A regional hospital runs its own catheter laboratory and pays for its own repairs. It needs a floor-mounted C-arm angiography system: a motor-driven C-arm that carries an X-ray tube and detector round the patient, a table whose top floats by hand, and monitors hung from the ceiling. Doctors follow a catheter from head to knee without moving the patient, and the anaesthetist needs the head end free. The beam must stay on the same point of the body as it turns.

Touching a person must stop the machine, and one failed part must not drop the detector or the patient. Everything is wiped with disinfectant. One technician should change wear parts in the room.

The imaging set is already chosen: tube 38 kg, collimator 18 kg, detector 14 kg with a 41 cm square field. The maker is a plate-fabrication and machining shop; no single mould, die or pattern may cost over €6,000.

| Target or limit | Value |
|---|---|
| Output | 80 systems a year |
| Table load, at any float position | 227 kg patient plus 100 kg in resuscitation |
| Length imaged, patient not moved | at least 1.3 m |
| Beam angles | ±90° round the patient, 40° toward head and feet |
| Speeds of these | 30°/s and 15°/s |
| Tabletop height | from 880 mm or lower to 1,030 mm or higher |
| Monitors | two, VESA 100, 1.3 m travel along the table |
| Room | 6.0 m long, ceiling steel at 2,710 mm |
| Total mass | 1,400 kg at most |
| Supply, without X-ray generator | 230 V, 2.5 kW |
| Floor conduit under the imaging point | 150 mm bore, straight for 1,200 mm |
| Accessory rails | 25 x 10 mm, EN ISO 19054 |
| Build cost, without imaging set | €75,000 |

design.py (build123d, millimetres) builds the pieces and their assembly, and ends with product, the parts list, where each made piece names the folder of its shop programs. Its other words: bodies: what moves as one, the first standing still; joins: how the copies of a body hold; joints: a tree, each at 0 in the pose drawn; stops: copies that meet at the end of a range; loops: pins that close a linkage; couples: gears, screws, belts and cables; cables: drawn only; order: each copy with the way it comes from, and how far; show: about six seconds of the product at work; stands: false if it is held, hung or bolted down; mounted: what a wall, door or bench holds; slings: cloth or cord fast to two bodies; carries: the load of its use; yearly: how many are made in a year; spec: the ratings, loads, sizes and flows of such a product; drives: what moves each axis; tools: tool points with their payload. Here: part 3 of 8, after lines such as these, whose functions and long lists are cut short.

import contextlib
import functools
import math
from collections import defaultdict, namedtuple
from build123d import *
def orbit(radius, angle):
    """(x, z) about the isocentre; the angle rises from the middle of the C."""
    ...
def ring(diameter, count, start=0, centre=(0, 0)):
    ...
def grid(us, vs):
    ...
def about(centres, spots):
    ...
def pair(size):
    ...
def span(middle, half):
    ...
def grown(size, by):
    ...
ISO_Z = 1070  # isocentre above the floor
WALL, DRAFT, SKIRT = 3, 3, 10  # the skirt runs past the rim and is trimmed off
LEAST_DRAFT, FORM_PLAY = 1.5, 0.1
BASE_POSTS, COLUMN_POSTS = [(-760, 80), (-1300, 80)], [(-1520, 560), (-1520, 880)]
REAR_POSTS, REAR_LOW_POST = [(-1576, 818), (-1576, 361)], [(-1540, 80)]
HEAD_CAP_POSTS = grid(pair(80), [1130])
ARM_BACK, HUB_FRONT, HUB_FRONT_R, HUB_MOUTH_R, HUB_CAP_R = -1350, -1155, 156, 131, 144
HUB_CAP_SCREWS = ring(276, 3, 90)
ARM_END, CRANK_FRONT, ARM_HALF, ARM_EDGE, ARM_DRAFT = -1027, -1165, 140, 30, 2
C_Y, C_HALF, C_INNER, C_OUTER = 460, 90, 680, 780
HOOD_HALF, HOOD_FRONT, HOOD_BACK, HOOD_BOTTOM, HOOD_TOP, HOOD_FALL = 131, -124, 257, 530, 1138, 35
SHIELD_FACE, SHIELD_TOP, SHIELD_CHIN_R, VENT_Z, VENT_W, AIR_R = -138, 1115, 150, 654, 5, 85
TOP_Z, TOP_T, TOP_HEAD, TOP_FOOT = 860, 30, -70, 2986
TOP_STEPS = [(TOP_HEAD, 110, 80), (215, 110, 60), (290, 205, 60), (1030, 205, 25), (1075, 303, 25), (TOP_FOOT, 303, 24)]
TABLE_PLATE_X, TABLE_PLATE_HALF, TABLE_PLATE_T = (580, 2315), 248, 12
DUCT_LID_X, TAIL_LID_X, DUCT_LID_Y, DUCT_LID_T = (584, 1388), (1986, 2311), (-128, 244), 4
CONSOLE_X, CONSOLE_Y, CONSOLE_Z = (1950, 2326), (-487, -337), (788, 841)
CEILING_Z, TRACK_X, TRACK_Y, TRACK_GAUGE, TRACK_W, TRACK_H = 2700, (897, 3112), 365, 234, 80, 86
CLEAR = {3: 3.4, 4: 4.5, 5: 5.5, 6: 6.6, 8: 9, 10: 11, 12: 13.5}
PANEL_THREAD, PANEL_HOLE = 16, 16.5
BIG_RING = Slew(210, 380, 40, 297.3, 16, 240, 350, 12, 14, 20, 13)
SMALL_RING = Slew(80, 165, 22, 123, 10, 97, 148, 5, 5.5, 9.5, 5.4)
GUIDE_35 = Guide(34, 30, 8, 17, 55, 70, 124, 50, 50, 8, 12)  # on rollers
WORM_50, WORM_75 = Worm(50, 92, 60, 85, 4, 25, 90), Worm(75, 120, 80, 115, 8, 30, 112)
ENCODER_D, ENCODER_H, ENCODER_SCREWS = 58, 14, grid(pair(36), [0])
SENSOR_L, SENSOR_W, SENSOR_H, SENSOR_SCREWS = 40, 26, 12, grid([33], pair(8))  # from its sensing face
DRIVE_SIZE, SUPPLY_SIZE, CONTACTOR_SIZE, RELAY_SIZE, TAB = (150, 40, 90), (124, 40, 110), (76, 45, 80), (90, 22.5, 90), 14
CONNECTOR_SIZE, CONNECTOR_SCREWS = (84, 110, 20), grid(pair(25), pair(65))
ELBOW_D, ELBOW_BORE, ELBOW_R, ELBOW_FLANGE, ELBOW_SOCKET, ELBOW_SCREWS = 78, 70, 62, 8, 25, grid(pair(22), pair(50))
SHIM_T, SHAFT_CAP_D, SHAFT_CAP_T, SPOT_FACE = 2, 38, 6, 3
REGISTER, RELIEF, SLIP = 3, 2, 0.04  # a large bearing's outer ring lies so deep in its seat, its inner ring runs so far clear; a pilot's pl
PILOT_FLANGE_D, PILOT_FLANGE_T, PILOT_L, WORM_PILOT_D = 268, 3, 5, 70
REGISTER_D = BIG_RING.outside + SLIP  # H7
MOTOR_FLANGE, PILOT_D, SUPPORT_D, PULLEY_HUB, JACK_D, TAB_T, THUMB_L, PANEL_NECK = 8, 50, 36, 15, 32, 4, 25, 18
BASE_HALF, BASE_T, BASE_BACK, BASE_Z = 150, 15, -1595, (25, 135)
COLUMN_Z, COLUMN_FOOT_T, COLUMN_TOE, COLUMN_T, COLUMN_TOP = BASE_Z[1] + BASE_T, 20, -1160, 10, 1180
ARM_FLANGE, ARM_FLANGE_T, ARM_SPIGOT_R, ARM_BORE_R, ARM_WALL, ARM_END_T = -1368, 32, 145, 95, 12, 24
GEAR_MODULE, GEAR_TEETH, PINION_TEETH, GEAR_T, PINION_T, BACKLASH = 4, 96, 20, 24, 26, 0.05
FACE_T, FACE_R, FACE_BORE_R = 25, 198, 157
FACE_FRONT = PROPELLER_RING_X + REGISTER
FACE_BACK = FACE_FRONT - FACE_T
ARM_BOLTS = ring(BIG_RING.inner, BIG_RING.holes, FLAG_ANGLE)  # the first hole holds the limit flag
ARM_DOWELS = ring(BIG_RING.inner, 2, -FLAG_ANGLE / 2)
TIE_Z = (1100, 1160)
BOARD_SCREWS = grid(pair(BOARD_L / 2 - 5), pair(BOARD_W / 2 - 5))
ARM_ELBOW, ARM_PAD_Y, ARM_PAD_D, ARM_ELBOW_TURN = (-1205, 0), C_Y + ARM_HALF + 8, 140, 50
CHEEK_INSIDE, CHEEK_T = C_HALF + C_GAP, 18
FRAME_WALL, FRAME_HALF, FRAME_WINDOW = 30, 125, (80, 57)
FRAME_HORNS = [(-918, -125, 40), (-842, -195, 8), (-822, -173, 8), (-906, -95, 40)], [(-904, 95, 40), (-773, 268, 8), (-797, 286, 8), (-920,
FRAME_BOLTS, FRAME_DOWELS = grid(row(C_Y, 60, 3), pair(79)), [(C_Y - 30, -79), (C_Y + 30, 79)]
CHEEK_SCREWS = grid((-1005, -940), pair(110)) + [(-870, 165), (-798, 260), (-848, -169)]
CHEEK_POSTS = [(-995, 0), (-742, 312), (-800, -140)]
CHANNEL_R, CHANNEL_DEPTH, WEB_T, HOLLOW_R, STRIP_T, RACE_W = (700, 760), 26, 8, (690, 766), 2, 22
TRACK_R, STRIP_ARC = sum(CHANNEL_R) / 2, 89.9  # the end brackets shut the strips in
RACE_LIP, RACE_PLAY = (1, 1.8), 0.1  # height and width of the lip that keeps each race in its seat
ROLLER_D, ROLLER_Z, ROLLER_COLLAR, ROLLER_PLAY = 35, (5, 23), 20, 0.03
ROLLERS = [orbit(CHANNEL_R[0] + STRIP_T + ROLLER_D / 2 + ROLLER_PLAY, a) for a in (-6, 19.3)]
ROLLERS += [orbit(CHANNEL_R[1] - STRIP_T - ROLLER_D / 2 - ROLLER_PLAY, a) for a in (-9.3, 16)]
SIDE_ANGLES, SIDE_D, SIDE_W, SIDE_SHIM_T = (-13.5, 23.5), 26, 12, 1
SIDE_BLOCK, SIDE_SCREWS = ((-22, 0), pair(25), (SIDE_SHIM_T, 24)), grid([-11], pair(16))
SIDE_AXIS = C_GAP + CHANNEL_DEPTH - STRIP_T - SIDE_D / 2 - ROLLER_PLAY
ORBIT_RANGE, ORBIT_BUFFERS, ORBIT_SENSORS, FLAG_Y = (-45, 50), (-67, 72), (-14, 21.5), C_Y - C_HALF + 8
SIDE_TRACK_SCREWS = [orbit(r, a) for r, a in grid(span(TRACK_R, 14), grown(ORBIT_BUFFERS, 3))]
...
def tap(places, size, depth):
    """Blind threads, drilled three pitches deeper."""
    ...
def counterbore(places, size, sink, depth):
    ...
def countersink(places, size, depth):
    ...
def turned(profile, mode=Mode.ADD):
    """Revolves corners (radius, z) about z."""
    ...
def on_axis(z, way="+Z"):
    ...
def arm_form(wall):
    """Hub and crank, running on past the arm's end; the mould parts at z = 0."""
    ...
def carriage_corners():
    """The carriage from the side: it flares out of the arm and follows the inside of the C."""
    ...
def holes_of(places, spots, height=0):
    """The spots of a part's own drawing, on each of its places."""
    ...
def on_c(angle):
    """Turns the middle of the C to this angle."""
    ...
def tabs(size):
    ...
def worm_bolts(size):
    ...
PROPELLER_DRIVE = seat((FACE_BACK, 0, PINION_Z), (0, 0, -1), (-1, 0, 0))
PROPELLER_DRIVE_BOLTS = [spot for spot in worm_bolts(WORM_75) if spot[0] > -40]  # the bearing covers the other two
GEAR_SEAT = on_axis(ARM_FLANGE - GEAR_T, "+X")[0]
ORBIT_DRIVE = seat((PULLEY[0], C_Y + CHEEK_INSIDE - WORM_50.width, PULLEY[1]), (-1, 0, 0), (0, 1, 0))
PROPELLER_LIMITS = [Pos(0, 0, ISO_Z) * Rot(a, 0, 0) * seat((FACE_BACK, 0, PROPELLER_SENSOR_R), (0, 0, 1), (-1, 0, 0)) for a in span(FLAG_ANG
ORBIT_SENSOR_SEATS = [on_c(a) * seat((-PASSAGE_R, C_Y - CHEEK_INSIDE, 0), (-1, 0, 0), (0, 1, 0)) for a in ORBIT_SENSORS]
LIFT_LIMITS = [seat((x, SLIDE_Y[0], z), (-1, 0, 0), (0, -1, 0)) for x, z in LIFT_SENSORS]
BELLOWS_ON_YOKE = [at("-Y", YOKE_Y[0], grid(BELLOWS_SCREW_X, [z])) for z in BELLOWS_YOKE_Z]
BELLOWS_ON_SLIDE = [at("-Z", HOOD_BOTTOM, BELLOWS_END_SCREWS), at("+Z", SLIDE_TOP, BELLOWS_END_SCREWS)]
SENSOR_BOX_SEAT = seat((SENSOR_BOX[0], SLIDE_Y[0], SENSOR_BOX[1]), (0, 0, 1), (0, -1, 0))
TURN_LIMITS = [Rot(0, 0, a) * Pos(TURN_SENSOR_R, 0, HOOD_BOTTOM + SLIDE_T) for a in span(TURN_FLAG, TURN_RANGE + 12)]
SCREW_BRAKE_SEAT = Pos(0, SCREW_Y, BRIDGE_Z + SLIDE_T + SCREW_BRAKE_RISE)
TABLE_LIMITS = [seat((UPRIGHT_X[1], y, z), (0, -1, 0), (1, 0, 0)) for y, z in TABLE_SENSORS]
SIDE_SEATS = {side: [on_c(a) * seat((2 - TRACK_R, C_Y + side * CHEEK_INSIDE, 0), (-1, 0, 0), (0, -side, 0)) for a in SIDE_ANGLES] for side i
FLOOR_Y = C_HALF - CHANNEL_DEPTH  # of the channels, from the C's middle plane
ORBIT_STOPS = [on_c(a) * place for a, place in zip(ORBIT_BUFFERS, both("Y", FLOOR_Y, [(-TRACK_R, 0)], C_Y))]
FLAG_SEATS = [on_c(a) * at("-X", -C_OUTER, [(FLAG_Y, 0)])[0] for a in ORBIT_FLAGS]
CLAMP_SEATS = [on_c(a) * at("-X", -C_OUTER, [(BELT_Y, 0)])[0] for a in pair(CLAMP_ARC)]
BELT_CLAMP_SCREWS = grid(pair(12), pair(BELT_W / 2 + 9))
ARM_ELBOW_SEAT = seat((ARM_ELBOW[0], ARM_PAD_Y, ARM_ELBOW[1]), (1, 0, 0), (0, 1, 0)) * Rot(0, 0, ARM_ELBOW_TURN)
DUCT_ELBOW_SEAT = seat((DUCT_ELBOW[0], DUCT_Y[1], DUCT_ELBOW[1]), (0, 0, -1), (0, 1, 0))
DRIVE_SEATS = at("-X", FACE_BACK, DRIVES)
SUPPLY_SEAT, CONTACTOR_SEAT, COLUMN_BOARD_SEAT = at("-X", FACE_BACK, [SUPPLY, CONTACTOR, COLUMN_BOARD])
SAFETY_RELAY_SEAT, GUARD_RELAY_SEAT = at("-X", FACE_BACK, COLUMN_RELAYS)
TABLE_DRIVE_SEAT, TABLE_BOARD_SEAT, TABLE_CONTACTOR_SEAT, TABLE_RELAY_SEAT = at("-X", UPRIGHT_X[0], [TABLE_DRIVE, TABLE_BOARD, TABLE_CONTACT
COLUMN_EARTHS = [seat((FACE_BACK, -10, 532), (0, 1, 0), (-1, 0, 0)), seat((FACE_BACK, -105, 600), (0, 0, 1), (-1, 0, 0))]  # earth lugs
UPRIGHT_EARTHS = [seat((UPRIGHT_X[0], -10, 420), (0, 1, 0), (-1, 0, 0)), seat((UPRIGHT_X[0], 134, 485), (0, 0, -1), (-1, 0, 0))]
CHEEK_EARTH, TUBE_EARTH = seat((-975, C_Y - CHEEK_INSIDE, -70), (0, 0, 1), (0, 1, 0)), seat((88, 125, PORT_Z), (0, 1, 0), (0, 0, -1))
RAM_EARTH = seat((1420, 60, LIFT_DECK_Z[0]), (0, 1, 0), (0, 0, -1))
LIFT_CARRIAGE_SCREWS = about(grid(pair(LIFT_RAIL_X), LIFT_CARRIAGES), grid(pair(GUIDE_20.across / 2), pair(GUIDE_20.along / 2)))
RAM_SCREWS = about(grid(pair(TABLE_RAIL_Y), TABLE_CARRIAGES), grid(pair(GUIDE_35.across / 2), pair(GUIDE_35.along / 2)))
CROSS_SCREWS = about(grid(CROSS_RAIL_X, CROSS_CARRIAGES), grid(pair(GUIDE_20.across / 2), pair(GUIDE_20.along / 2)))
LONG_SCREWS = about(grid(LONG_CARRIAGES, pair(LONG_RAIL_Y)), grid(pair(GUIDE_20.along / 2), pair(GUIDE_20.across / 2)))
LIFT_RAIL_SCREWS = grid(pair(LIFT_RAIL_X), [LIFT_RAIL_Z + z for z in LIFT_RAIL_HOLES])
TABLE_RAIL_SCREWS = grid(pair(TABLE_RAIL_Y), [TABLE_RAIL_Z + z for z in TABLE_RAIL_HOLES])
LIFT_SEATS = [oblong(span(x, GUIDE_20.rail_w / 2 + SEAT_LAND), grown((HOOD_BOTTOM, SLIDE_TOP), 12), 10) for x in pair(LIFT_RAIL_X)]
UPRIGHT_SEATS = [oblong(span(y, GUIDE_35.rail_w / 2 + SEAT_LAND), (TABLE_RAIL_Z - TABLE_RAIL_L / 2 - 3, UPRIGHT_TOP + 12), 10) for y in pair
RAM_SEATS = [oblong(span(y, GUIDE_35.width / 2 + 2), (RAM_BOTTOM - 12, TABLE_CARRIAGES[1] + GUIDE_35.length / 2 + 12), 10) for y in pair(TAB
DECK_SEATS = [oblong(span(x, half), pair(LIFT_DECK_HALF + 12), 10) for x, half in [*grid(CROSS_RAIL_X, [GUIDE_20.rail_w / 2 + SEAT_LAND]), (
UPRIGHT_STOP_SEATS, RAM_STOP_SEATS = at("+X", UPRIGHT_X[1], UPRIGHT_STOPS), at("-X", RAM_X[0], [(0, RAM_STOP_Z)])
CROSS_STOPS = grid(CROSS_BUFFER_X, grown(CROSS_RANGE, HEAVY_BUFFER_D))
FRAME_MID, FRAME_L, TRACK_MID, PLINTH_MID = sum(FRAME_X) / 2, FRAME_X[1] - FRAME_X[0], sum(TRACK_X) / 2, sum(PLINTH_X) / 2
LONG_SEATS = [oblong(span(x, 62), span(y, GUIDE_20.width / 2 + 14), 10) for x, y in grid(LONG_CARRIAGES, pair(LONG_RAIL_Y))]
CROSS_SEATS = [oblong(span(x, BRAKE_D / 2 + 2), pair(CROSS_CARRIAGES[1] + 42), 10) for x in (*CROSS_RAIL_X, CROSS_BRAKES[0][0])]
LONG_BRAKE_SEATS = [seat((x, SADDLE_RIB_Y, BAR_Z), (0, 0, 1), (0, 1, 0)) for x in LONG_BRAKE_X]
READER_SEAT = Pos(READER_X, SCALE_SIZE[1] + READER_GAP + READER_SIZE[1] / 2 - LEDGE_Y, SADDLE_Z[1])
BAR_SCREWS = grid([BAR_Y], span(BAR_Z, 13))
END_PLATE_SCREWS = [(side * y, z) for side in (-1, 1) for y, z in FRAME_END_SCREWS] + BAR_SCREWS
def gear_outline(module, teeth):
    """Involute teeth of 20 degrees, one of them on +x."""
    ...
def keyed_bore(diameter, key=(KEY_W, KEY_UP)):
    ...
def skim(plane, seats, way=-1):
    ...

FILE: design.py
def make_column_face():
    with BuildPart() as plate:
        with BuildSketch(Plane.YZ.offset(FACE_BACK)):
            add(patch(pair(BASE_HALF), (COLUMN_Z + COLUMN_FOOT_T, ISO_Z)))
            with Locations((0, ISO_Z)):
                Circle(FACE_R)
                Circle(FACE_BORE_R, mode=Mode.SUBTRACT)
            add(patch((-15, 85), (550, 720), 40), mode=Mode.SUBTRACT)  # lightening window
        extrude(amount=FACE_T)
        drill(at("+X", FACE_FRONT, [(0, ISO_Z)]), REGISTER_D, REGISTER)  # the bearing's seat
        drill([PROPELLER_DRIVE], WORM_PILOT_D, FACE_T)  # the gearbox's register, bored in the same set-up
        drill(holes_of([PROPELLER_DRIVE], PROPELLER_DRIVE_BOLTS), CLEAR[8], FACE_T)
        drill(at("-X", FACE_BACK, ring(BIG_RING.outer, BIG_RING.holes, 0, (0, ISO_Z))), 12, FACE_T)
        tap(holes_of(DRIVE_SEATS, tabs(DRIVE_SIZE)) + holes_of([SUPPLY_SEAT], tabs(SUPPLY_SIZE)) + holes_of([CONTACTOR_SEAT], tabs(CONTACTOR_SIZE)), 4, 10)
        tap(holes_of([COLUMN_BOARD_SEAT], BOARD_SCREWS) + holes_of(PROPELLER_LIMITS, SENSOR_SCREWS), 3, 9)
        tap(holes_of([SAFETY_RELAY_SEAT, GUARD_RELAY_SEAT], tabs(RELAY_SIZE)), 4, 10)
        tap(COLUMN_EARTHS, 5, 11)
    return plate.part


def make_column_side():
    with BuildPart() as plate:
        block((BASE_BACK, FACE_BACK), pair(COLUMN_T / 2), (COLUMN_Z + COLUMN_FOOT_T, COLUMN_TOP))
        drill(at("+Y", COLUMN_T / 2, COLUMN_POSTS + REAR_POSTS), 6, COLUMN_T)
    return plate.part


def make_column_knee():
    floor, toe = COLUMN_Z + COLUMN_FOOT_T, COLUMN_TOE - 10
    side = [(FACE_FRONT, floor), (toe, floor), (toe, floor + 30), (-1402, 432, 80), (-1402, 700), (FACE_FRONT, 760)]
    with BuildPart() as plate:
        extrude(Plane.XZ * outline(side), amount=COLUMN_T / 2, both=True)
    return plate.part


def make_column_tie():
    with BuildPart() as tie:
        block((BASE_BACK, BASE_BACK + COLUMN_T), pair(BASE_HALF - COLUMN_T), TIE_Z)
        drill(at("-X", BASE_BACK, HEAD_CAP_POSTS), 6, COLUMN_T)
    return tie.part


def make_propeller_gear():
    with BuildPart() as gear:
        extrude(gear_outline(GEAR_MODULE, GEAR_TEETH), amount=GEAR_T)
        drill(on_axis(GEAR_T), BIG_RING.bore, GEAR_T)
        drill(at("+Z", GEAR_T, ARM_DOWELS), 10, GEAR_T)
        drill(at("+Z", GEAR_T, ARM_BOLTS), CLEAR[12], GEAR_T)
    return gear.part


def make_propeller_pinion():
    with BuildPart() as pinion:
        extrude(gear_outline(GEAR_MODULE, PINION_TEETH), amount=PINION_T)
        keyed_bore(WORM_75.shaft)
    return pinion.part


def arm_window():
    return patch(span(C_Y, FRAME_WINDOW[0]), pair(FRAME_WINDOW[1]), 12)


@functools.cache
def arm_room():
    """What the core leaves hollow, between the two flanges."""
    with BuildPart() as room:
        add(arm_form(ARM_WALL))
        block((ARM_FLANGE + ARM_FLANGE_T, ARM_END - ARM_END_T), ALL, ALL, Mode.INTERSECT)
    return room.part


def arm_blank():
    """The arm's outside, with its spigot and the hose's pad."""
    with BuildPart() as blank:
        add(arm_form(0))
        block((ALL[0], ARM_END), ALL, ALL, Mode.INTERSECT)
        boss(on_axis(ARM_FLANGE, "+X"), 2 * ARM_SPIGOT_R, ARM_FLANGE_T)
        boss(at("-Y", ARM_PAD_Y, [ARM_ELBOW]), ARM_PAD_D, 40)
    return blank.part


def make_arm():
    with BuildPart() as arm:
        add(arm_blank())
        add(arm_room(), mode=Mode.SUBTRACT)
        drill(on_axis(ARM_FLANGE, "-X"), 2 * ARM_BORE_R, 50)
        drill(on_axis(HUB_FRONT + 5, "+X"), 2 * HUB_MOUTH_R, 30)
        drill(at("+X", HUB_FRONT, HUB_CAP_SCREWS), 4, ARM_WALL + 1)
        drill([ARM_ELBOW_SEAT], ELBOW_BORE, 40)
        extrude(Plane.YZ.offset(ARM_END) * arm_window(), amount=-40, mode=Mode.SUBTRACT)
        counterbore(at("+X", ARM_FLANGE + ARM_FLANGE_T, ARM_BOLTS[1:]), 12, SPOT_FACE, ARM_FLANGE_T)
        drill(holes_of([GEAR_SEAT], ARM_DOWELS, GEAR_T + ARM_FLANGE_T), 10, ARM_FLANGE_T)
        drill(at("+X", ARM_END, FRAME_BOLTS), 12, ARM_END_T)
        drill(at("+X", ARM_END, FRAME_DOWELS), 10, ARM_END_T)
        tap(holes_of([ARM_ELBOW_SEAT], ELBOW_SCREWS), 5, 10)
    return arm.part


# ======== Carriage

def frame_blank(stock=0):
    """A yoke with two horns; it parts on the C's middle plane."""
    (low, high), inside = FRAME_HORNS, FRAME_HALF - FRAME_WALL
    back, wall = ARM_END - 3 - stock, ARM_END + FRAME_WALL
    side = [(back, -FRAME_HALF, 2), *low, (wall, -inside, 4), (wall, inside, 4), *high, (back, FRAME_HALF, 2)]
    with BuildPart() as blank:
        extrude(flank(C_Y) * outline(side), amount=CHEEK_INSIDE + stock, taper=LEAST_DRAFT)
        mirror(about=flank(C_Y))
    return blank.part


def make_carriage_frame():
    with BuildPart() as frame:
        add(frame_blank())
        block((ARM_END, 0), ALL, ALL, Mode.INTERSECT)
        extrude(Plane.YZ.offset(ARM_END) * arm_window(), amount=FRAME_WALL + 5, mode=Mode.SUBTRACT)
        counterbore(at("+X", ARM_END + FRAME_WALL + 1, FRAME_BOLTS), 12, SPOT_FACE + 1, FRAME_WALL + 1)
        drill(at("-X", ARM_END, FRAME_DOWELS), 10, FRAME_WALL)
        tap(both("Y", CHEEK_INSIDE, CHEEK_SCREWS, C_Y), 10, 22)
    return frame.part


def cheek(side):
    """What both cheeks have."""
    way, face = "+Y" if side > 0 else "-Y", C_Y + side * (CHEEK_INSIDE + CHEEK_T)
    extrude(flank(face) * outline(carriage_corners(), 12), amount=side * CHEEK_T)
    block((ARM_END + 3, 0), ALL, ALL, Mode.INTERSECT)
    drill(at(way, face, ROLLERS), ROLLER_COLLAR, CHEEK_T)
    drill(at(way, face, CHEEK_SCREWS), CLEAR[10], CHEEK_T)
    drill(at(way, face, CHEEK_POSTS), 6, CHEEK_T)
    drill(holes_of(SIDE_SEATS[side], SIDE_SCREWS), CLEAR[6], CHEEK_T)


def make_cheek_near():
    with BuildPart() as plate:
        cheek(-1)
        drill(at("+Y", C_Y - CHEEK_INSIDE, IDLERS), CLEAR[10], CHEEK_T)
        extrude(flank(C_Y - CHEEK_INSIDE) * patch((-960, -855), (-40, 80), 25), amount=CHEEK_T, mode=Mode.SUBTRACT)  # pulley and belt are changed through here
        tap(holes_of(ORBIT_SENSOR_SEATS, SENSOR_SCREWS), 3, 9)
        tap([CHEEK_EARTH], 5, 11)
    return plate.part


def make_cheek_far():
    with BuildPart() as plate:
        cheek(1)
        drill(at("-Y", C_Y + CHEEK_INSIDE, IDLERS), CLEAR[10], CHEEK_T)
        outside = raised([ORBIT_DRIVE], WORM_50.width + CHEEK_T)
        drill(outside, WORM_50.shaft + LOOP_TAKE_UP + 3, CHEEK_T)
        slots(holes_of(outside, worm_bolts(WORM_50) + ENCODER_SCREWS), CLEAR[8], LOOP_TAKE_UP, CHEEK_T)
        drill(at("-Y", C_Y + CHEEK_INSIDE, [ENCODER_WAY]), ROLLER_COLLAR, CHEEK_T)
    return plate.part


def make_roller_block():
    with BuildPart() as holder:
        block(*SIDE_BLOCK)
        drill(at("+X", 0, [(0, SIDE_AXIS)]), 10, -SIDE_BLOCK[0][0])
        drill(at("-Z", 0, SIDE_SCREWS), 6, SIDE_BLOCK[2][1])
    return holder.part


def make_roller_shim():  # its thickness is picked at assembly, to take up the C's side play
    with BuildPart() as plate:
        extrude(patch(*SIDE_BLOCK[:2], 1), amount=SIDE_SHIM_T)
        drill(at("-Z", 0, SIDE_SCREWS), CLEAR[6], SIDE_SHIM_T)
    return plate.part


IDLER_SEAT = span(BELT_Y - C_Y + CHEEK_INSIDE, IDLER_W / 2 + 1)  # from the near cheek


def make_idler_pin():
    neck, length = IDLER_BORE / 2 - 0.01, 2 * CHEEK_INSIDE
    with BuildPart() as pin:
        turned([(0, 0), (neck - 0.5, 0), (neck, 0.5), (neck, IDLER_SEAT[1]), (IDLER_PIN_D / 2, IDLER_SEAT[1]), (IDLER_PIN_D / 2, length - 0.5), (IDLER_PIN_D / 2 - 0.5, length), (0, length)])
        tap(on_axis(0, "-Z") + on_axis(length), 10, 22)
    return pin.part


def make_idler_spacer():
    with BuildPart() as spacer:
        Cylinder(IDLER_PIN_D / 2, IDLER_SEAT[0], align=LOW)
        Hole(IDLER_BORE / 2)
    return spacer.part


# ======== The C

def c_section(stock=0):
    """(radius, y) corners of the C and of its hollow: a roller channel in each side, the belt's groove in the back. The extrusion has stock in its channels."""
    (low, high), (lip, land), groove = grown(CHANNEL_R, -stock), RACE_LIP, span(BELT_Y, BELT_W / 2 + 0.2)
    wall = [(0, C_HALF), (0, FLOOR_Y + stock)] if stock else [(lip, C_HALF), (lip, C_HALF - land), (0, C_HALF - land), (0, FLOOR_Y)]
    side = [(C_INNER, C_HALF), *[(low + r, y) for r, y in wall], *[(high - r, y) for r, y in wall[::-1]], (C_OUTER, C_HALF)]
    back = [(C_OUTER, groove[0]), (C_OUTER - BELT_H, groove[0]), (C_OUTER - BELT_H, groove[1]), (C_OUTER, groove[1])]
    outer = [(r, C_Y - y) for r, y in side] + back + [(r, C_Y + y) for r, y in side[::-1]]
    return outer, [corner[:2] for corner in oblong(HOLLOW_R, span(C_Y, FLOOR_Y - WEB_T))]


def bowed(section, arc):
    """Sweeps a (radius, y) face along the C, from -arc to arc."""
    revolve(on_c(-arc) * (Plane((0, 0, 0), (-1, 0, 0), (0, 0, -1)) * section), Axis.Y, 2 * arc)


def make_c_beam():  # channels, race seats and both ends are milled after rolling, and masked from the coat
    outer, hollow = c_section()
    with BuildPart() as beam:
        bowed(outline(outer) - outline(hollow), 90)
        tap(at("+X", 0, mirrored(END_BOLTS)), 10, 22)
        blind(at("+X", 0, mirrored(END_DOWELS)), 8, 16)
        drill([on_c(DUCT_ANGLE) * place for place in at("+X", DUCT_FOOT, DUCT_HOLES)], DUCT_HOLE_D, 30)
        drill([on_c(DUCT_ANGLE) * place for place in at("+X", DUCT_FOOT, DUCT_SCREWS)], 6, 30)
        drill(ORBIT_STOPS, 6, WEB_T)
        tap(FLAG_SEATS, 5, 11)
        drill(holes_of(CLAMP_SEATS, BELT_CLAMP_SCREWS), 6, 20)
        drill(both("Y", FLOOR_Y, SIDE_TRACK_SCREWS, C_Y), 4, WEB_T)
    return beam.part


def race(radius):
    with BuildPart() as strip:
        bowed(patch((radius, radius + STRIP_T), pair(RACE_W / 2)), STRIP_ARC)
    return strip.part


def make_inner_race():
    return race(CHANNEL_R[0])


def make_outer_race():
    return race(CHANNEL_R[1] - STRIP_T)

def make_side_track():
    with BuildPart() as strip:
        bowed(patch(grown(CHANNEL_R, -RACE_LIP[0] - 0.2), pair(STRIP_T / 2)), STRIP_ARC)
        drill(at("+Y", STRIP_T / 2, [orbit(TRACK_R, a) for a in ORBIT_BUFFERS]), CLEAR[6], STRIP_T)
        drill(at("+Y", STRIP_T / 2, SIDE_TRACK_SCREWS), CLEAR[4], STRIP_T)
    return strip.part


def make_hose_duct():
    with BuildPart() as duct:
        extrude(flank(DUCT_Y[1]) * patch((-C_OUTER, DUCT_END), pair(DUCT_HALF), 14), amount=DUCT_Y[1] - DUCT_Y[0])
        fillet(duct.edges().group_by(Axis.Y)[0], 8)
        extrude(Plane.YZ.offset(DUCT_FOOT) * patch(span(C_Y, 48), pair(64), 8), amount=-30)
        Cylinder(C_INNER, 2 * ISO_Z, rotation=(90, 0, 0), mode=Mode.INTERSECT)  # it sits on the inside of the C
        room = outline([(-C_OUTER, DUCT_Y[0] + DUCT_WALL), (DUCT_END - 10, DUCT_Y[0] + DUCT_WALL, 10), (DUCT_END - 10, DUCT_Y[1] - 12), (DUCT_FOOT - 6, DUCT_Y[1] - 12), (DUCT_FOOT - 6, C_Y + 60), (-C_OUTER, C_Y + 60)])
        extrude(room, amount=DUCT_HALF - DUCT_WALL, both=True, mode=Mode.SUBTRACT)
        drill([DUCT_ELBOW_SEAT], ELBOW_BORE, 12)
        drill(holes_of([DUCT_ELBOW_SEAT], ELBOW_SCREWS), INSERT_D, 12)
        drill(at("+X", DUCT_FOOT, DUCT_SCREWS), CLEAR[6], 20)
    return duct.part


# ======== Tube end

C_END_Y, CRANK_Y = C_Y + C_HALF, 350
TUBE_BRACKET = [(C_END_Y, -BRACKET_Z[1], 4), (C_END_Y, -BRACKET_Z[0], 4), (CRANK_Y, -BRACKET_Z[0], 80), (235, PORT_Z, 80), (TUBE_BRACKET_TIP, PORT_Z, 4),
                (TUBE_BRACKET_TIP, TUBE_BRACKET_Z[0], 4), (235, TUBE_BRACKET_Z[0], 80), (CRANK_Y, -BRACKET_Z[1], 80)]
TUBE_WAY_Z, C_WAY_Y = sum(TUBE_BRACKET_Z) / 2, span(C_Y, 50)
TUBE_WAY = [(C_WAY_Y[1], -TRACK_R - BRACKET_WAY, 12), (C_WAY_Y[1], BRACKET_WAY - TRACK_R, 12), (CRANK_Y, BRACKET_WAY - TRACK_R, 80), (235, TUBE_WAY_Z + BRACKET_WAY, 80),
            (108, TUBE_WAY_Z + BRACKET_WAY, 12), (108, TUBE_WAY_Z - BRACKET_WAY, 12), (235, TUBE_WAY_Z - BRACKET_WAY, 80), (CRANK_Y, -TRACK_R - BRACKET_WAY, 80)]
TUBE_WINDOWS = [oblong(C_WAY_Y, span(-TRACK_R, BRACKET_WAY), 12), oblong((108, 190), span(TUBE_WAY_Z, BRACKET_WAY), 12)]
LIFT_BRACKET = [(C_END_Y, BRACKET_Z[0], 4), (C_END_Y, BRACKET_Z[1], 4), (336, BRACKET_Z[1], 30), (308, 836, 12), (YOKE_Y[1], 836), (YOKE_Y[1], 634), (308, 634, 12), (336, BRACKET_Z[0], 30)]
LIFT_BRACKET_WAY = oblong((YOKE_Y[1] - 14, C_WAY_Y[1]), span(TRACK_R, BRACKET_WAY), 12)
LIFT_WINDOWS = [oblong(C_WAY_Y, span(TRACK_R, BRACKET_WAY), 12)]


def end_bracket(side, way, windows, lid_screws, up):
    """A bar on the C's end face, with a channel for the cables."""
    extrude(Plane.YZ * outline(side), amount=BRACKET_T)
    extrude(Plane.YZ.offset(BRACKET_FLOOR) * outline(way), amount=BRACKET_T, mode=Mode.SUBTRACT)
    for window in windows:
        extrude(Plane.YZ * outline(window), amount=BRACKET_FLOOR, mode=Mode.SUBTRACT)
    counterbore(at("+X", BRACKET_T, [(y, up * z) for y, z in END_BOLTS]), 10, BRACKET_T / 2, BRACKET_T)
    blind(at("-X", 0, [(y, up * z) for y, z in END_DOWELS]), 8, 16)
    tap(at("+X", BRACKET_T, lid_screws), 4, 10)


def bracket_lid(side, start, screws, zs):
    with BuildPart() as lid:
        extrude(Plane.YZ.offset(BRACKET_T) * outline(side), amount=LID_T)
        block(ALL, (start, ISO_Z), zs, Mode.INTERSECT)
        drill(at("-X", BRACKET_T, screws), CLEAR[4], LID_T)
    return lid.part


def make_tube_bracket():
    with BuildPart() as bracket:
        end_bracket(TUBE_BRACKET, TUBE_WAY, TUBE_WINDOWS, TUBE_LID_SCREWS, -1)
        tap(at("+Z", PORT_Z, TUBE_PLATE_BOLTS), 10, 18)
    return bracket.part


def make_tube_lid():
    return bracket_lid(TUBE_BRACKET, 200, TUBE_LID_SCREWS, ALL)


def make_tube_plate():
    top = PORT_Z + TUBE_PLATE_T
    plan = [(-118, -142, 12), (118, -142, 12), (118, 120, 12), (72, 186, 12), (-12, 186, 12), (-118, 120, 12)]
    with BuildPart() as plate:
        extrude(Plane.XY.offset(PORT_Z) * outline(plan), amount=TUBE_PLATE_T)
        drill(on_axis(top), 70, TUBE_PLATE_T)  # beam port
        counterbore(at("+Z", top, TUBE_SCREWS), 8, 9, TUBE_PLATE_T)
        counterbore(at("+Z", top, TUBE_PLATE_BOLTS), 10, 11, TUBE_PLATE_T)
        drill(at("+Z", top, COLLIMATOR_SCREWS), CLEAR[6], TUBE_PLATE_T)
        drill(at("+Z", top, about([TRIM_WEIGHT], TRIM_SCREWS)), 8, TUBE_PLATE_T)
        drill([TUBE_EARTH], 5, TUBE_PLATE_T)
    return plate.part


def make_trim_weight():
    with BuildPart() as weight:
        Box(*TRIM_SIZE, align=LOW)
        drill(at("-Z", 0, TRIM_SCREWS), CLEAR[8], TRIM_SIZE[2])
    return weight.part


# ======== Detector end

def make_lift_bracket():
    with BuildPart() as bracket:
        end_bracket(LIFT_BRACKET, LIFT_BRACKET_WAY, LIFT_WINDOWS, LIFT_LID_SCREWS, 1)
        tap(at("-Y", YOKE_Y[1], YOKE_BOLTS), 10, 22)
    return bracket.part


def make_lift_lid():
    return bracket_lid(LIFT_BRACKET, YOKE_Y[1] + 12, LIFT_LID_SCREWS, BRACKET_Z)


def make_yoke():
    with BuildPart() as yoke:
        extrude(flank(YOKE_Y[1]) * patch(pair(YOKE_HALF), YOKE_Z, 24), amount=YOKE_Y[1] - YOKE_Y[0])
        drill(at("+Y", YOKE_Y[1], LIFT_CARRIAGE_SCREWS), CLEAR[5], 15)
        drill(at("+Y", YOKE_Y[1], YOKE_BOLTS), CLEAR[10], 15)
        drill(at("+Y", YOKE_Y[1], BACK_POSTS), 6, 15)
        drill(at("+Y", YOKE_Y[1], [LIFT_WAY]), 36, 15)
        countersink(at("+Y", YOKE_Y[1], NUT_BLOCK_SCREWS), 8, 15)
        drill(sum(BELLOWS_ON_YOKE, []), 4, 15)
    return yoke.part


def make_nut_block():
    with BuildPart() as fork:
        with BuildSketch(Plane.XY.offset(NUT_Z)):
            add(patch(pair(26), (SCREW_Y - 16, YOKE_Y[0])))
            with Locations((0, SCREW_Y)):
                Circle(14.1, mode=Mode.SUBTRACT)
            add(patch(pair(9), (0, SCREW_Y)), mode=Mode.SUBTRACT)  # the screw goes in sideways
        extrude(amount=NUT_BLOCK_T)
        tap(at("-Z", NUT_Z, NUT_SCREWS), 5, 12)
        tap(at("+Y", YOKE_Y[0], NUT_BLOCK_SCREWS), 8, 17)
    return fork.part


def make_slide_back():
    (left, right), (low, high), cable_end = LIFT_SLOT_X, grown(NUT_TRAVEL, LIFT_BUFFER_GIVE), LIFT_WAY[1] - LIFT_RANGE[1] - 25
    slot = [(left, low), (right - CABLE_SLOT_W, low), (right - CABLE_SLOT_W, cable_end), (right, cable_end), (right, high), (left, high)]
    with BuildPart() as plate:
        with BuildSketch(flank(SLIDE_Y[1])):
            add(patch(pair(SLIDE_HALF), (HOOD_BOTTOM, SLIDE_TOP)))
            add(outline([(*corner, 3) for corner in slot]), mode=Mode.SUBTRACT)  # for the nut block and the cables
        extrude(amount=SLIDE_T)
        skim(flank(SLIDE_Y[1]), LIFT_SEATS, 1)
        drill(at("+Y", SLIDE_Y[1], LIFT_RAIL_SCREWS), CLEAR[6], SLIDE_T)
        drill(at("+Y", SLIDE_Y[1], LIFT_BUFFERS), 6, SLIDE_T)
        drill(holes_of(LIFT_LIMITS, SENSOR_SCREWS), 3, SLIDE_T)
        drill(holes_of([SENSOR_BOX_SEAT], tabs(SENSOR_BOX_SIZE)), 4, SLIDE_T)
        tap(sum(BELLOWS_ON_SLIDE, []), 4, 11)
    return plate.part


def make_slide_shelf():
    with BuildPart() as plate:
        extrude(Plane.XY.offset(HOOD_BOTTOM) * patch(pair(SLIDE_HALF), (SHELF_FRONT, SLIDE_Y[0])), amount=SLIDE_T)
        drill(on_axis(HOOD_BOTTOM, "-Z"), SMALL_RING.pitch + 9, SLIDE_T)
        drill(at("-Z", HOOD_BOTTOM, [TURN_MOTOR]), PILOT_D + 0.4, SLIDE_T)
        drill(at("-Z", HOOD_BOTTOM, ring(SMALL_RING.outer, SMALL_RING.holes) + about([TURN_MOTOR], MOTOR_SCREWS)), 5, SLIDE_T)
        drill(at("-Z", HOOD_BOTTOM, DOME_SCREWS), 6, SLIDE_T)
        drill(holes_of(TURN_LIMITS, SENSOR_SCREWS), 3, SLIDE_T)
    return plate.part


def make_slide_rib():
    floor = HOOD_BOTTOM + SLIDE_T
    with BuildPart() as rib:
        with BuildSketch(Plane.YZ):
            add(outline([(BRIDGE_FRONT - 10, floor), (SLIDE_Y[0], floor), (SLIDE_Y[0], BRIDGE_Z), (20, BRIDGE_Z), (BRIDGE_FRONT - 10, 730)]))
            add(outline([(-20, 640, 25), (175, 640, 25), (175, 890, 25), (50, 890, 25), (-20, 730, 25)]), mode=Mode.SUBTRACT)
        extrude(amount=RIB_T / 2, both=True)
        drill(at("+X", RIB_T / 2, HOOD_POSTS), 6, RIB_T)
        drill(at("+X", RIB_T / 2, FAN_PLATE_SCREWS), CLEAR[5], RIB_T)
    return rib.part


def make_slide_bridge():
    plan = [(-SLIDE_HALF, SLIDE_Y[0]), (-SLIDE_HALF, 10), (-15, BRIDGE_FRONT), (15, BRIDGE_FRONT), (SLIDE_HALF, 10), (SLIDE_HALF, SLIDE_Y[0])]
    with BuildPart() as plate:
        extrude(Plane.XY.offset(BRIDGE_Z) * outline(plan), amount=SLIDE_T)
        drill(at("-Z", BRIDGE_Z, [(0, SCREW_Y)]), SUPPORT_D + 0.4, SLIDE_T)
        drill(at("-Z", BRIDGE_Z, [LIFT_MOTOR]), PILOT_D + LIFT_TAKE_UP, SLIDE_T)  # the motor shifts in its holes to tension the belt
        drill(at("-Z", BRIDGE_Z, about([LIFT_MOTOR], MOTOR_SCREWS)), 5 + LIFT_TAKE_UP, SLIDE_T)
        drill(at("-Z", BRIDGE_Z, about([(0, SCREW_Y)], SUPPORT_SCREWS)), 4, SLIDE_T)
        drill(holes_of([SCREW_BRAKE_SEAT], SCREW_BRAKE_POSTS, -SCREW_BRAKE_RISE), 6, SLIDE_T)
        tap(at("-Y", BRIDGE_FRONT, SHIELD_TOP_POST), 6, 12)
    return plate.part


def make_fan_plate():
    with BuildPart() as plate:
        block(pair(RIB_X - RIB_T), (BRIDGE_FRONT, BRIDGE_FRONT + FAN_PLATE_T), span(VENT_Z, 55))
        drill(at("-Y", BRIDGE_FRONT, [(0, VENT_Z)]), 76, FAN_PLATE_T)
        drill(at("-Y", BRIDGE_FRONT, about([(0, VENT_Z)], FAN_SCREWS)), CLEAR[4], FAN_PLATE_T)
        drill(at("-Y", BRIDGE_FRONT, SHIELD_POSTS), 6, FAN_PLATE_T)
        tap(both("X", RIB_X - RIB_T, FAN_PLATE_SCREWS), 5, 12)
    return plate.part


TURN_RING_Z = HOOD_BOTTOM - SMALL_RING.width
HUB_Z = (PANEL_Z[1] + DETECTOR_PLATE_T, TURN_GEAR_Z[0])
GUARD_LEAD_Z = HUB_Z[0] + 10  # where the detector guard's lead enters the hub


def make_turn_gear():
    with BuildPart() as gear:
        extrude(Plane.XY.offset(TURN_GEAR_Z[0]) * gear_outline(TURN_MODULE, TURN_TEETH), amount=TURN_GEAR_Z[1] - TURN_GEAR_Z[0])
        boss(on_axis(TURN_GEAR_Z[1]), TURN_BOSS_D, TURN_RING_Z - TURN_GEAR_Z[1])
        drill(on_axis(TURN_RING_Z), TURN_BORE, 30)
        counterbore(at("-Z", TURN_GEAR_Z[0], ring(SMALL_RING.inner, SMALL_RING.holes)), 5, 6, 30)
        drill(at("-Z", TURN_GEAR_Z[0], TURN_FLANGE_SCREWS), 6, 30)
    return gear.part


def make_turn_pinion():
    with BuildPart() as pinion:
        extrude(gear_outline(TURN_MODULE, PINION_TEETH), amount=TURN_PINION_T)
        boss(on_axis(TURN_PINION_T), TURN_SHAFT_D + 16, TURN_PINION_HUB)
        keyed_bore(TURN_SHAFT_D, TURN_KEY)
        drill(at("-X", 0, [(0, TURN_PINION_T + TURN_PINION_HUB / 2)]), 4, 20)
    return pinion.part


def make_turn_hub():
    (low, high), bore = HUB_Z, TURN_BORE / 2
    with BuildPart() as hub:
        turned([(bore, low), (TURN_HUB_D / 2 - 1, low), (TURN_HUB_D / 2, low + 1), (TURN_HUB_D / 2, high - TURN_FLANGE_T), (TURN_FLANGE_D / 2, high - TURN_FLANGE_T),
                (TURN_FLANGE_D / 2, high - 1), (TURN_FLANGE_D / 2 - 1, high), (bore, high)])
        drill(at("+Z", high, TURN_FLANGE_SCREWS), CLEAR[6], TURN_FLANGE_T)
        tap(at("-Z", low, TURN_HUB_SCREWS), 6, 15)
        drill(at("+Y", TURN_HUB_D / 2, [(0, GUARD_LEAD_Z)]), CLEAR[10], TURN_HUB_D / 2)
    return hub.part


def make_detector_plate():
    with BuildPart() as plate:
        with BuildSketch(Plane.XY.offset(PANEL_Z[1])):
            RectangleRounded(2 * PANEL_HALF, 2 * DETECTOR_PLATE_HALF, 12)
            Circle(TURN_BORE / 2, mode=Mode.SUBTRACT)
            with GridLocations(290, 1, 2, 1):
                RectangleRounded(110, 190, 25, mode=Mode.SUBTRACT)
        extrude(amount=DETECTOR_PLATE_T)
        countersink(at("-Z", PANEL_Z[1], TURN_HUB_SCREWS), 6, DETECTOR_PLATE_T)
        drill(at("-Z", PANEL_Z[1], PANEL_SCREWS + DETECTOR_POSTS), 6, DETECTOR_PLATE_T)
    return plate.part


# ======== Table

def connector_window():
    return patch(span(TABLE_CONNECTOR[0], CONNECTOR_SIZE[0] / 2 - 8), span(TABLE_CONNECTOR[1], CONNECTOR_SIZE[1] / 2 - 8), 10)


def make_table_plate():
    with BuildPart() as plate:
        with BuildSketch():
            add(patch(TABLE_PLATE_X, pair(TABLE_PLATE_HALF), 8))
            add(patch((760, 1330), (-75, 195), 30), mode=Mode.SUBTRACT)  # over the floor duct
            add(connector_window(), mode=Mode.SUBTRACT)
        extrude(amount=TABLE_PLATE_T)
        countersink(at("+Z", TABLE_PLATE_T, TABLE_ANCHORS), 12, TABLE_PLATE_T)
        drill(at("-Z", 0, PEDESTAL_BOLTS), 10, TABLE_PLATE_T)
        drill(at("-Z", 0, DUCT_LID_SCREWS + TAIL_LID_SCREWS), 4, TABLE_PLATE_T)
    return plate.part


def floor_lid(xs, spots):
    with BuildPart() as lid:
        extrude(Plane.XY.offset(TABLE_PLATE_T) * patch(xs, DUCT_LID_Y, 5), amount=DUCT_LID_T)
        countersink(at("+Z", TABLE_PLATE_T + DUCT_LID_T, spots), 4, DUCT_LID_T)
    return lid.part


def make_duct_lid():
    return floor_lid(DUCT_LID_X, DUCT_LID_SCREWS)


def make_tail_lid():
    return floor_lid(TAIL_LID_X, TAIL_LID_SCREWS)


def make_pedestal_foot():
    with BuildPart() as plate:
        with BuildSketch(Plane.XY.offset(PEDESTAL_Z[0])):
            add(patch(PEDESTAL_X, pair(PEDESTAL_HALF), 10))
            add(connector_window(), mode=Mode.SUBTRACT)
        extrude(amount=PEDESTAL_Z[1] - PEDESTAL_Z[0])
        drill(at("+Z", PEDESTAL_Z[1], PEDESTAL_BOLTS), CLEAR[10], 20)
        drill(at("+Z", PEDESTAL_Z[1], about([JACK], JACK_SCREWS)), 10, 20)
        drill(at("+Z", PEDESTAL_Z[1], about([TABLE_CONNECTOR], CONNECTOR_SCREWS)), 5, 20)
        tap(both("Y", PEDESTAL_HALF, about([(PLINTH_MID, 0)], PLINTH_POSTS)), 6, 12)
    return plate.part


def make_upright():
    with BuildPart() as plate:
        with BuildSketch(Plane.YZ.offset(UPRIGHT_X[0])):
            add(patch(pair(UPRIGHT_HALF), (PEDESTAL_Z[1], UPRIGHT_TOP)))
            for zs in ((0, 90), (585, 700)):  # cable ways
                add(patch((-20, 70), zs, 15), mode=Mode.SUBTRACT)
        extrude(amount=UPRIGHT_X[1] - UPRIGHT_X[0])
        skim(Plane.YZ.offset(UPRIGHT_X[1]), UPRIGHT_SEATS)
        drill(at("+X", UPRIGHT_X[1], TABLE_RAIL_SCREWS), CLEAR[8], 20)
        drill(holes_of(UPRIGHT_STOP_SEATS, STOP_SCREWS), CLEAR[10], 20)
        drill(at("+X", UPRIGHT_X[1], UPRIGHT_CLAMPS), CLEAR[6], 20)  # for the mill's screws
        tap(UPRIGHT_EARTHS, 5, 11)
        tap(holes_of([TABLE_DRIVE_SEAT], tabs(DRIVE_SIZE)) + holes_of([TABLE_CONTACTOR_SEAT], tabs(CONTACTOR_SIZE)) + holes_of([TABLE_RELAY_SEAT], tabs(RELAY_SIZE)), 4, 10)
        tap(holes_of(TABLE_LIMITS, SENSOR_SCREWS) + holes_of([TABLE_BOARD_SEAT], BOARD_SCREWS), 3, 9)
    return plate.part


def make_stop_block():
    with BuildPart() as stop:
        Box(*STOP_SIZE, align=LOW)
        drill(at("-Z", 0, STOP_SCREWS), 10, STOP_SIZE[2])
    return stop.part


def make_strut():
    side = [(PEDESTAL_X[0] + 10, PEDESTAL_Z[1]), (UPRIGHT_X[0], PEDESTAL_Z[1]), (UPRIGHT_X[0], UPRIGHT_TOP - 15), (UPRIGHT_X[0] - 25, UPRIGHT_TOP - 15), (PEDESTAL_X[0] + 10, 420)]
    with BuildPart() as strut:
        extrude(Plane.XZ * outline(side), amount=STRUT_T / 2, both=True)
    return strut.part


def make_ram_plate():
    with BuildPart() as plate:
        with BuildSketch(Plane.YZ.offset(RAM_X[0])):
            add(patch(pair(UPRIGHT_HALF), (RAM_BOTTOM, LIFT_DECK_Z[0])))
            add(patch(pair(68), (0, 170), 20), mode=Mode.SUBTRACT)  # cable arch
            add(patch(pair(100), (400, 640), 40), mode=Mode.SUBTRACT)
        extrude(amount=RAM_T)
        skim(Plane.YZ.offset(RAM_X[0]), RAM_SEATS, 1)
        drill(at("-X", RAM_X[0], RAM_SCREWS), CLEAR[8], RAM_T)
        drill(holes_of(RAM_STOP_SEATS, STOP_SCREWS), CLEAR[10], RAM_T)
        drill(at("-X", RAM_X[0], RAM_CLAMPS), CLEAR[6], RAM_T)  # for the mill's screws
    return plate.part


def make_ram_side():
    side = [(RAM_X[1], RAM_BOTTOM), (1650, RAM_BOTTOM), (1740, JACK_SHELF_Z[0] - 15), (1900, 620), (1900, LIFT_DECK_Z[0]), (RAM_X[1], LIFT_DECK_Z[0])]
    with BuildPart() as plate:
        extrude(Plane.XZ * outline(side), amount=COLUMN_T / 2, both=True)
        drill(at("+Y", COLUMN_T / 2, APRON_POSTS), 6, COLUMN_T)
    return plate.part


def make_jack_shelf():
    side = UPRIGHT_HALF - COLUMN_T
    half = [(RAM_X[1], 60), (RAM_X[1] + 20, 60, 8), (RAM_X[1] + 20, side), (1730, side)]  # cut back beside the carriages' screws
    with BuildPart() as plate:
        extrude(Plane.XY.offset(JACK_SHELF_Z[0]) * outline(mirrored(half)), amount=JACK_SHELF_Z[1] - JACK_SHELF_Z[0])
        drill(at("+Z", JACK_SHELF_Z[1], [JACK]), 38, 20)
        drill(at("+Z", JACK_SHELF_Z[1], about([JACK], JACK_NUT_SCREWS)), CLEAR[8], 20)
    return plate.part


def make_lift_deck():
    with BuildPart() as plate:
        with BuildSketch(Plane.XY.offset(LIFT_DECK_Z[0])):
            add(patch(LIFT_DECK_X, pair(LIFT_DECK_HALF), 20))
            add(patch((1860, 1965), pair(110), 30), mode=Mode.SUBTRACT)  # service window
            for y in pair(TABLE_RAIL_Y):  # the rails' ends come through when the table is down
                add(patch(grown((UPRIGHT_X[1], UPRIGHT_X[1] + GUIDE_35.rail_h), 5), span(y, GUIDE_35.rail_w / 2 + 5), 6), mode=Mode.SUBTRACT)
        extrude(amount=LIFT_DECK_Z[1] - LIFT_DECK_Z[0])
        skim(Plane.XY.offset(LIFT_DECK_Z[1]), DECK_SEATS)
        drill(at("+Z", LIFT_DECK_Z[1], grid(CROSS_RAIL_X, CROSS_RAIL_HOLES)), CLEAR[6], 20)
        drill(at("+Z", LIFT_DECK_Z[1], TRAY_POSTS + TRAY_LID_POSTS), 6, 20)
        drill(at("+Z", LIFT_DECK_Z[1], CROSS_STOPS), 10, 20)
        drill(at("+Z", LIFT_DECK_Z[1], [BRAKE_WAY]), 32, 20)
        drill([RAM_EARTH], 5, 20)
    return plate.part


def saddle_outline():
    xs, half = SADDLE_WAIST
    with BuildSketch() as plan:
        add(patch(SADDLE_X, pair(SADDLE_HALF), 6))
        for ys in ((-300, -half), (half, 300)):
            add(patch(xs, ys, 40), mode=Mode.SUBTRACT)
        add(patch(SADDLE_WINDOW[0], pair(SADDLE_WINDOW[1]), 30), mode=Mode.SUBTRACT)
    return plan.face()


def make_saddle():
    """Its nose carries the top ahead of the pedestal, under the frame."""
    low, high = SADDLE_Z
    with BuildPart() as plate:
        extrude(Plane.XY.offset(low) * saddle_outline(), amount=high - low)
        skim(Plane.XY.offset(low), CROSS_SEATS + LONG_SEATS, 1)
        for corners in LONG_SEATS:
            extrude(Plane.XY.offset(high) * outline(corners), amount=-SADDLE_SINK, mode=Mode.SUBTRACT)
        counterbore(at("+Z", high, CROSS_SCREWS + about(CROSS_BRAKES, BRAKE_SCREWS)), 5, SADDLE_SINK, high - low)
        drill(at("+Z", high, LONG_SCREWS), CLEAR[5], high - low)
        drill(at("+Z", high, LONG_BUFFERS + grid(CROSS_BUFFER_X, [0])), 10, high - low)
        drill(at("+Z", high, [SADDLE_WAY]), CLEAR[10], high - low)
        tap(holes_of([READER_SEAT], READER_SCREWS), 3, 9)
    return plate.part


def make_saddle_rib():
    (front, back), floor = SADDLE_RIB_X, SADDLE_Z[1]
    toe, top = (floor + height for height in SADDLE_RIB_H)
    side = [(front, floor), (back, floor), (back, toe), (SADDLE_RIB_CREST[1], top, 30), (SADDLE_RIB_CREST[0], top, 30), (front, toe)]
    with BuildPart() as rib:
        extrude(flank(SADDLE_RIB_Y) * outline(side), amount=SADDLE_RIB_T)
        drill(holes_of(LONG_BRAKE_SEATS, BRAKE_SCREWS), CLEAR[5], SADDLE_RIB_T)
        drill(at("+Y", SADDLE_RIB_Y, [SADDLE_RIB_WAY]), CLEAR[10], SADDLE_RIB_T)
    return rib.part


def top_beam_section():
    """(y, z) corners of the extrusion and its hollow: a box with a ledge for the rail."""
    (inner, outer), (low, high) = FRAME_Y, FRAME_Z
    corners = [(LEDGE_Y, LEDGE_Z), (inner, LEDGE_Z), (inner, low), (outer, low), (outer, high), (inner, high), (inner, LEDGE_Z + LEDGE_T), (LEDGE_Y, LEDGE_Z + LEDGE_T)]
    return corners, [oblong((inner + 6, outer - 10), (low + 6, high - 6))]


def extrusion(section, length):
    corners, hollows = section
    extrude(Plane.YZ * outline(corners), amount=length / 2, both=True)
    for hollow in hollows:
        extrude(Plane.YZ * outline(hollow), amount=length / 2, both=True, mode=Mode.SUBTRACT)


def make_top_beam():
    with BuildPart() as beam:
        extrusion(top_beam_section(), FRAME_L)
        drill(at("-Z", LEDGE_Z, grid(LONG_RAIL_HOLES, [LONG_RAIL_Y])), CLEAR[6], LEDGE_T)
        countersink(at("-Z", FRAME_Z[0], CORE_SCREWS), 6, FRAME_Z[1] - FRAME_Z[0])
        drill(at("+Y", FRAME_Y[1], grid(SIDE_RAIL_HOLES, [SIDE_RAIL_Z])), 6, 10)
        tap(both("X", FRAME_L / 2, FRAME_END_SCREWS), 6, 14)
    return beam.part


def make_end_plate():
    half = [(FRAME_Y[0], SADDLE_Z[1] + 8), (FRAME_Y[0], FRAME_Z[0]), (FRAME_Y[1], FRAME_Z[0], 2), (FRAME_Y[1], TOP_Z - TOP_T - 1, 2)]
    with BuildPart() as plate:
        extrude(Plane.YZ * outline(half + [(-c[0], *c[1:]) for c in half[::-1]]), amount=FRAME_END_T / 2, both=True)
        drill(at("+X", FRAME_END_T / 2, END_PLATE_SCREWS), CLEAR[6], FRAME_END_T)
    return plate.part


def make_beam_cap():
    """Shuts a top beam's head end and meets a buffer. The X-ray beam passes between the two caps."""
    with BuildPart() as cap:
        add(make_end_plate())
        block(ALL, (BEAM_CAP_Y, ALL[1]), ALL, Mode.INTERSECT)
    return cap.part

def make_brake_bar():
    with BuildPart() as bar:
        block(pair(FRAME_L / 2), span(BAR_Y, LEDGE_T / 2), span(BAR_Z, BRAKE_D / 2))
        tap(both("X", FRAME_L / 2, BAR_SCREWS), 6, 14)
    return bar.part


CORE_Z = (FRAME_Z[1] + LAMINATE_T, TOP_Z - WALL - LAMINATE_T)


def top_layer(zs, inset=CORE_INSET):
    extrude(Plane.XY.offset(zs[0]) * outline(mirrored(TOP_STEPS), inset), amount=zs[1] - zs[0])


def foam_zone(mode):
    half = [(TOP_HEAD, FRAME_Y[1]), (FOAM_END, FRAME_Y[1]), (FOAM_END, TONGUE_HALF, 20), (TONGUE_END, TONGUE_HALF, 40)]
    extrude(outline(mirrored(half)), amount=TOP_Z, mode=mode)


def core_holes(diameter):
    drill(at("-Z", FRAME_Z[1], about([(FRAME_MID, 0)], mirrored(CORE_SCREWS))), diameter, TOP_T)


def make_tabletop_core():
    with BuildPart() as core:
        top_layer(CORE_Z)
        foam_zone(Mode.SUBTRACT)
        core_holes(4.5)
    return core.part


def make_overhang_core():
    with BuildPart() as core:
        top_layer(CORE_Z)
        foam_zone(Mode.INTERSECT)
    return core.part


def make_carbon_sheet():
    with BuildPart() as sheet:
        top_layer((CORE_Z[1], TOP_Z - WALL))
    return sheet.part


def make_carbon_underside():
    """Lies on both beams, and shuts the skin from rim to rim."""
    with BuildPart() as sheet:
        top_layer((FRAME_Z[1], CORE_Z[0]), WALL + 0.5)
        core_holes(CLEAR[6])
    return sheet.part


def make_accessory_rail():
    with BuildPart() as rail:
        extrude(Plane.YZ * patch(pair(SIDE_RAIL_SIZE[1] / 2), (0, SIDE_RAIL_SIZE[0]), 1), amount=SIDE_RAIL_L / 2, both=True)
        countersink(at("+Z", SIDE_RAIL_SIZE[0], grid(SIDE_RAIL_HOLES, [0])), 6, SIDE_RAIL_SIZE[0])
    return rail.part


RAIL_Y = -FRAME_Y[1] - SIDE_RAIL_GAP - SIDE_RAIL_SIZE[0] / 2  # of the near accessory rail
CLAMP_Z = (CONSOLE_Z[0] - CONSOLE_BASE_T - 12, CONSOLE_Z[0] - CONSOLE_BASE_T)


def rail_clamp_section():
    """(y, z) corners: a jaw round the accessory rail, and a tongue under the console."""
    front, back = span(RAIL_Y, SIDE_RAIL_SIZE[0] / 2 + 0.2)
    top, bottom = SIDE_RAIL_Z + SIDE_RAIL_SIZE[1] / 2, SIDE_RAIL_Z - SIDE_RAIL_SIZE[1] / 2 - 0.5
    return [(-410, CLAMP_Z[0]), (back + 6, CLAMP_Z[0]), (back + 6, bottom + 5), (back, bottom + 5), (back, bottom), (front, bottom), (front, top), (back, top),
            (back, top - 4.5), (back + 6, top - 4.5), (back + 6, top + 8), (front - 8, top + 8), (front - 8, CLAMP_Z[1]), (-410, CLAMP_Z[1])], []


def make_rail_clamp():
    with BuildPart() as clamp:
        extrusion(rail_clamp_section(), CLAMP_W)
        drill(at("-Z", CLAMP_Z[0], CLAMP_SCREWS), CLEAR[5], 12)
        drill(at("-Z", CLAMP_Z[0], [(0, RAIL_Y)]), 6, 24)
    return clamp.part


def make_console_base():
    with BuildPart() as plate:
        extrude(Plane.XY.offset(CONSOLE_Z[0]) * patch(CONSOLE_X, CONSOLE_Y, 20), amount=-CONSOLE_BASE_T)
        drill(at("+Z", CONSOLE_Z[0], CONSOLE_POSTS), 6, CONSOLE_BASE_T)
        drill(at("+Z", CONSOLE_Z[0], about(grid(CONSOLE_CLAMPS, [0]), CLAMP_SCREWS)), 5, CONSOLE_BASE_T)
        drill(at("+Z", CONSOLE_Z[0], [CONSOLE_SOCKET]), PANEL_HOLE, CONSOLE_BASE_T)
    return plate.part


# ======== Suspension

def ceiling_rail_section():
    (inner, outer), (low, high) = (TRACK_GAUGE, TRACK_GAUGE + TRACK_W), (CEILING_Z - TRACK_H, CEILING_Z)
    floor = inner + CHANNEL_DEPTH
    corners = [(inner, low), (outer, low), (outer, high), (inner, high), (inner, TRACK_SLOT[1]), (floor, TRACK_SLOT[1]), (floor, TRACK_SLOT[0]), (inner, TRACK_SLOT[0])]
    return corners, [[(floor + 10, low + 6), (outer - 6, low + 6), (outer - 6, high - 12), (inner + 6, high - 12), (inner + 6, TRACK_SLOT[1] + 7), (floor + 10, TRACK_SLOT[1] + 7)]]


def make_ceiling_rail():
    with BuildPart() as rail:
        extrusion(ceiling_rail_section(), TRACK_X[1] - TRACK_X[0])
        drill(at("+Z", CEILING_Z, grid(TIES, [TIE_SCREW_Y])), 8, 12)
        drill(at("-Y", TRACK_GAUGE + CHANNEL_DEPTH, grid(TRACK_BUFFERS, [WHEEL_Z])), 10, 10)
        tap(both("X", (TRACK_X[1] - TRACK_X[0]) / 2, TRACK_END_SCREWS), 6, 16)
    return rail.part


TRACK_END_HOLES = [(side * y, z) for side in (-1, 1) for y, z in TRACK_END_SCREWS]
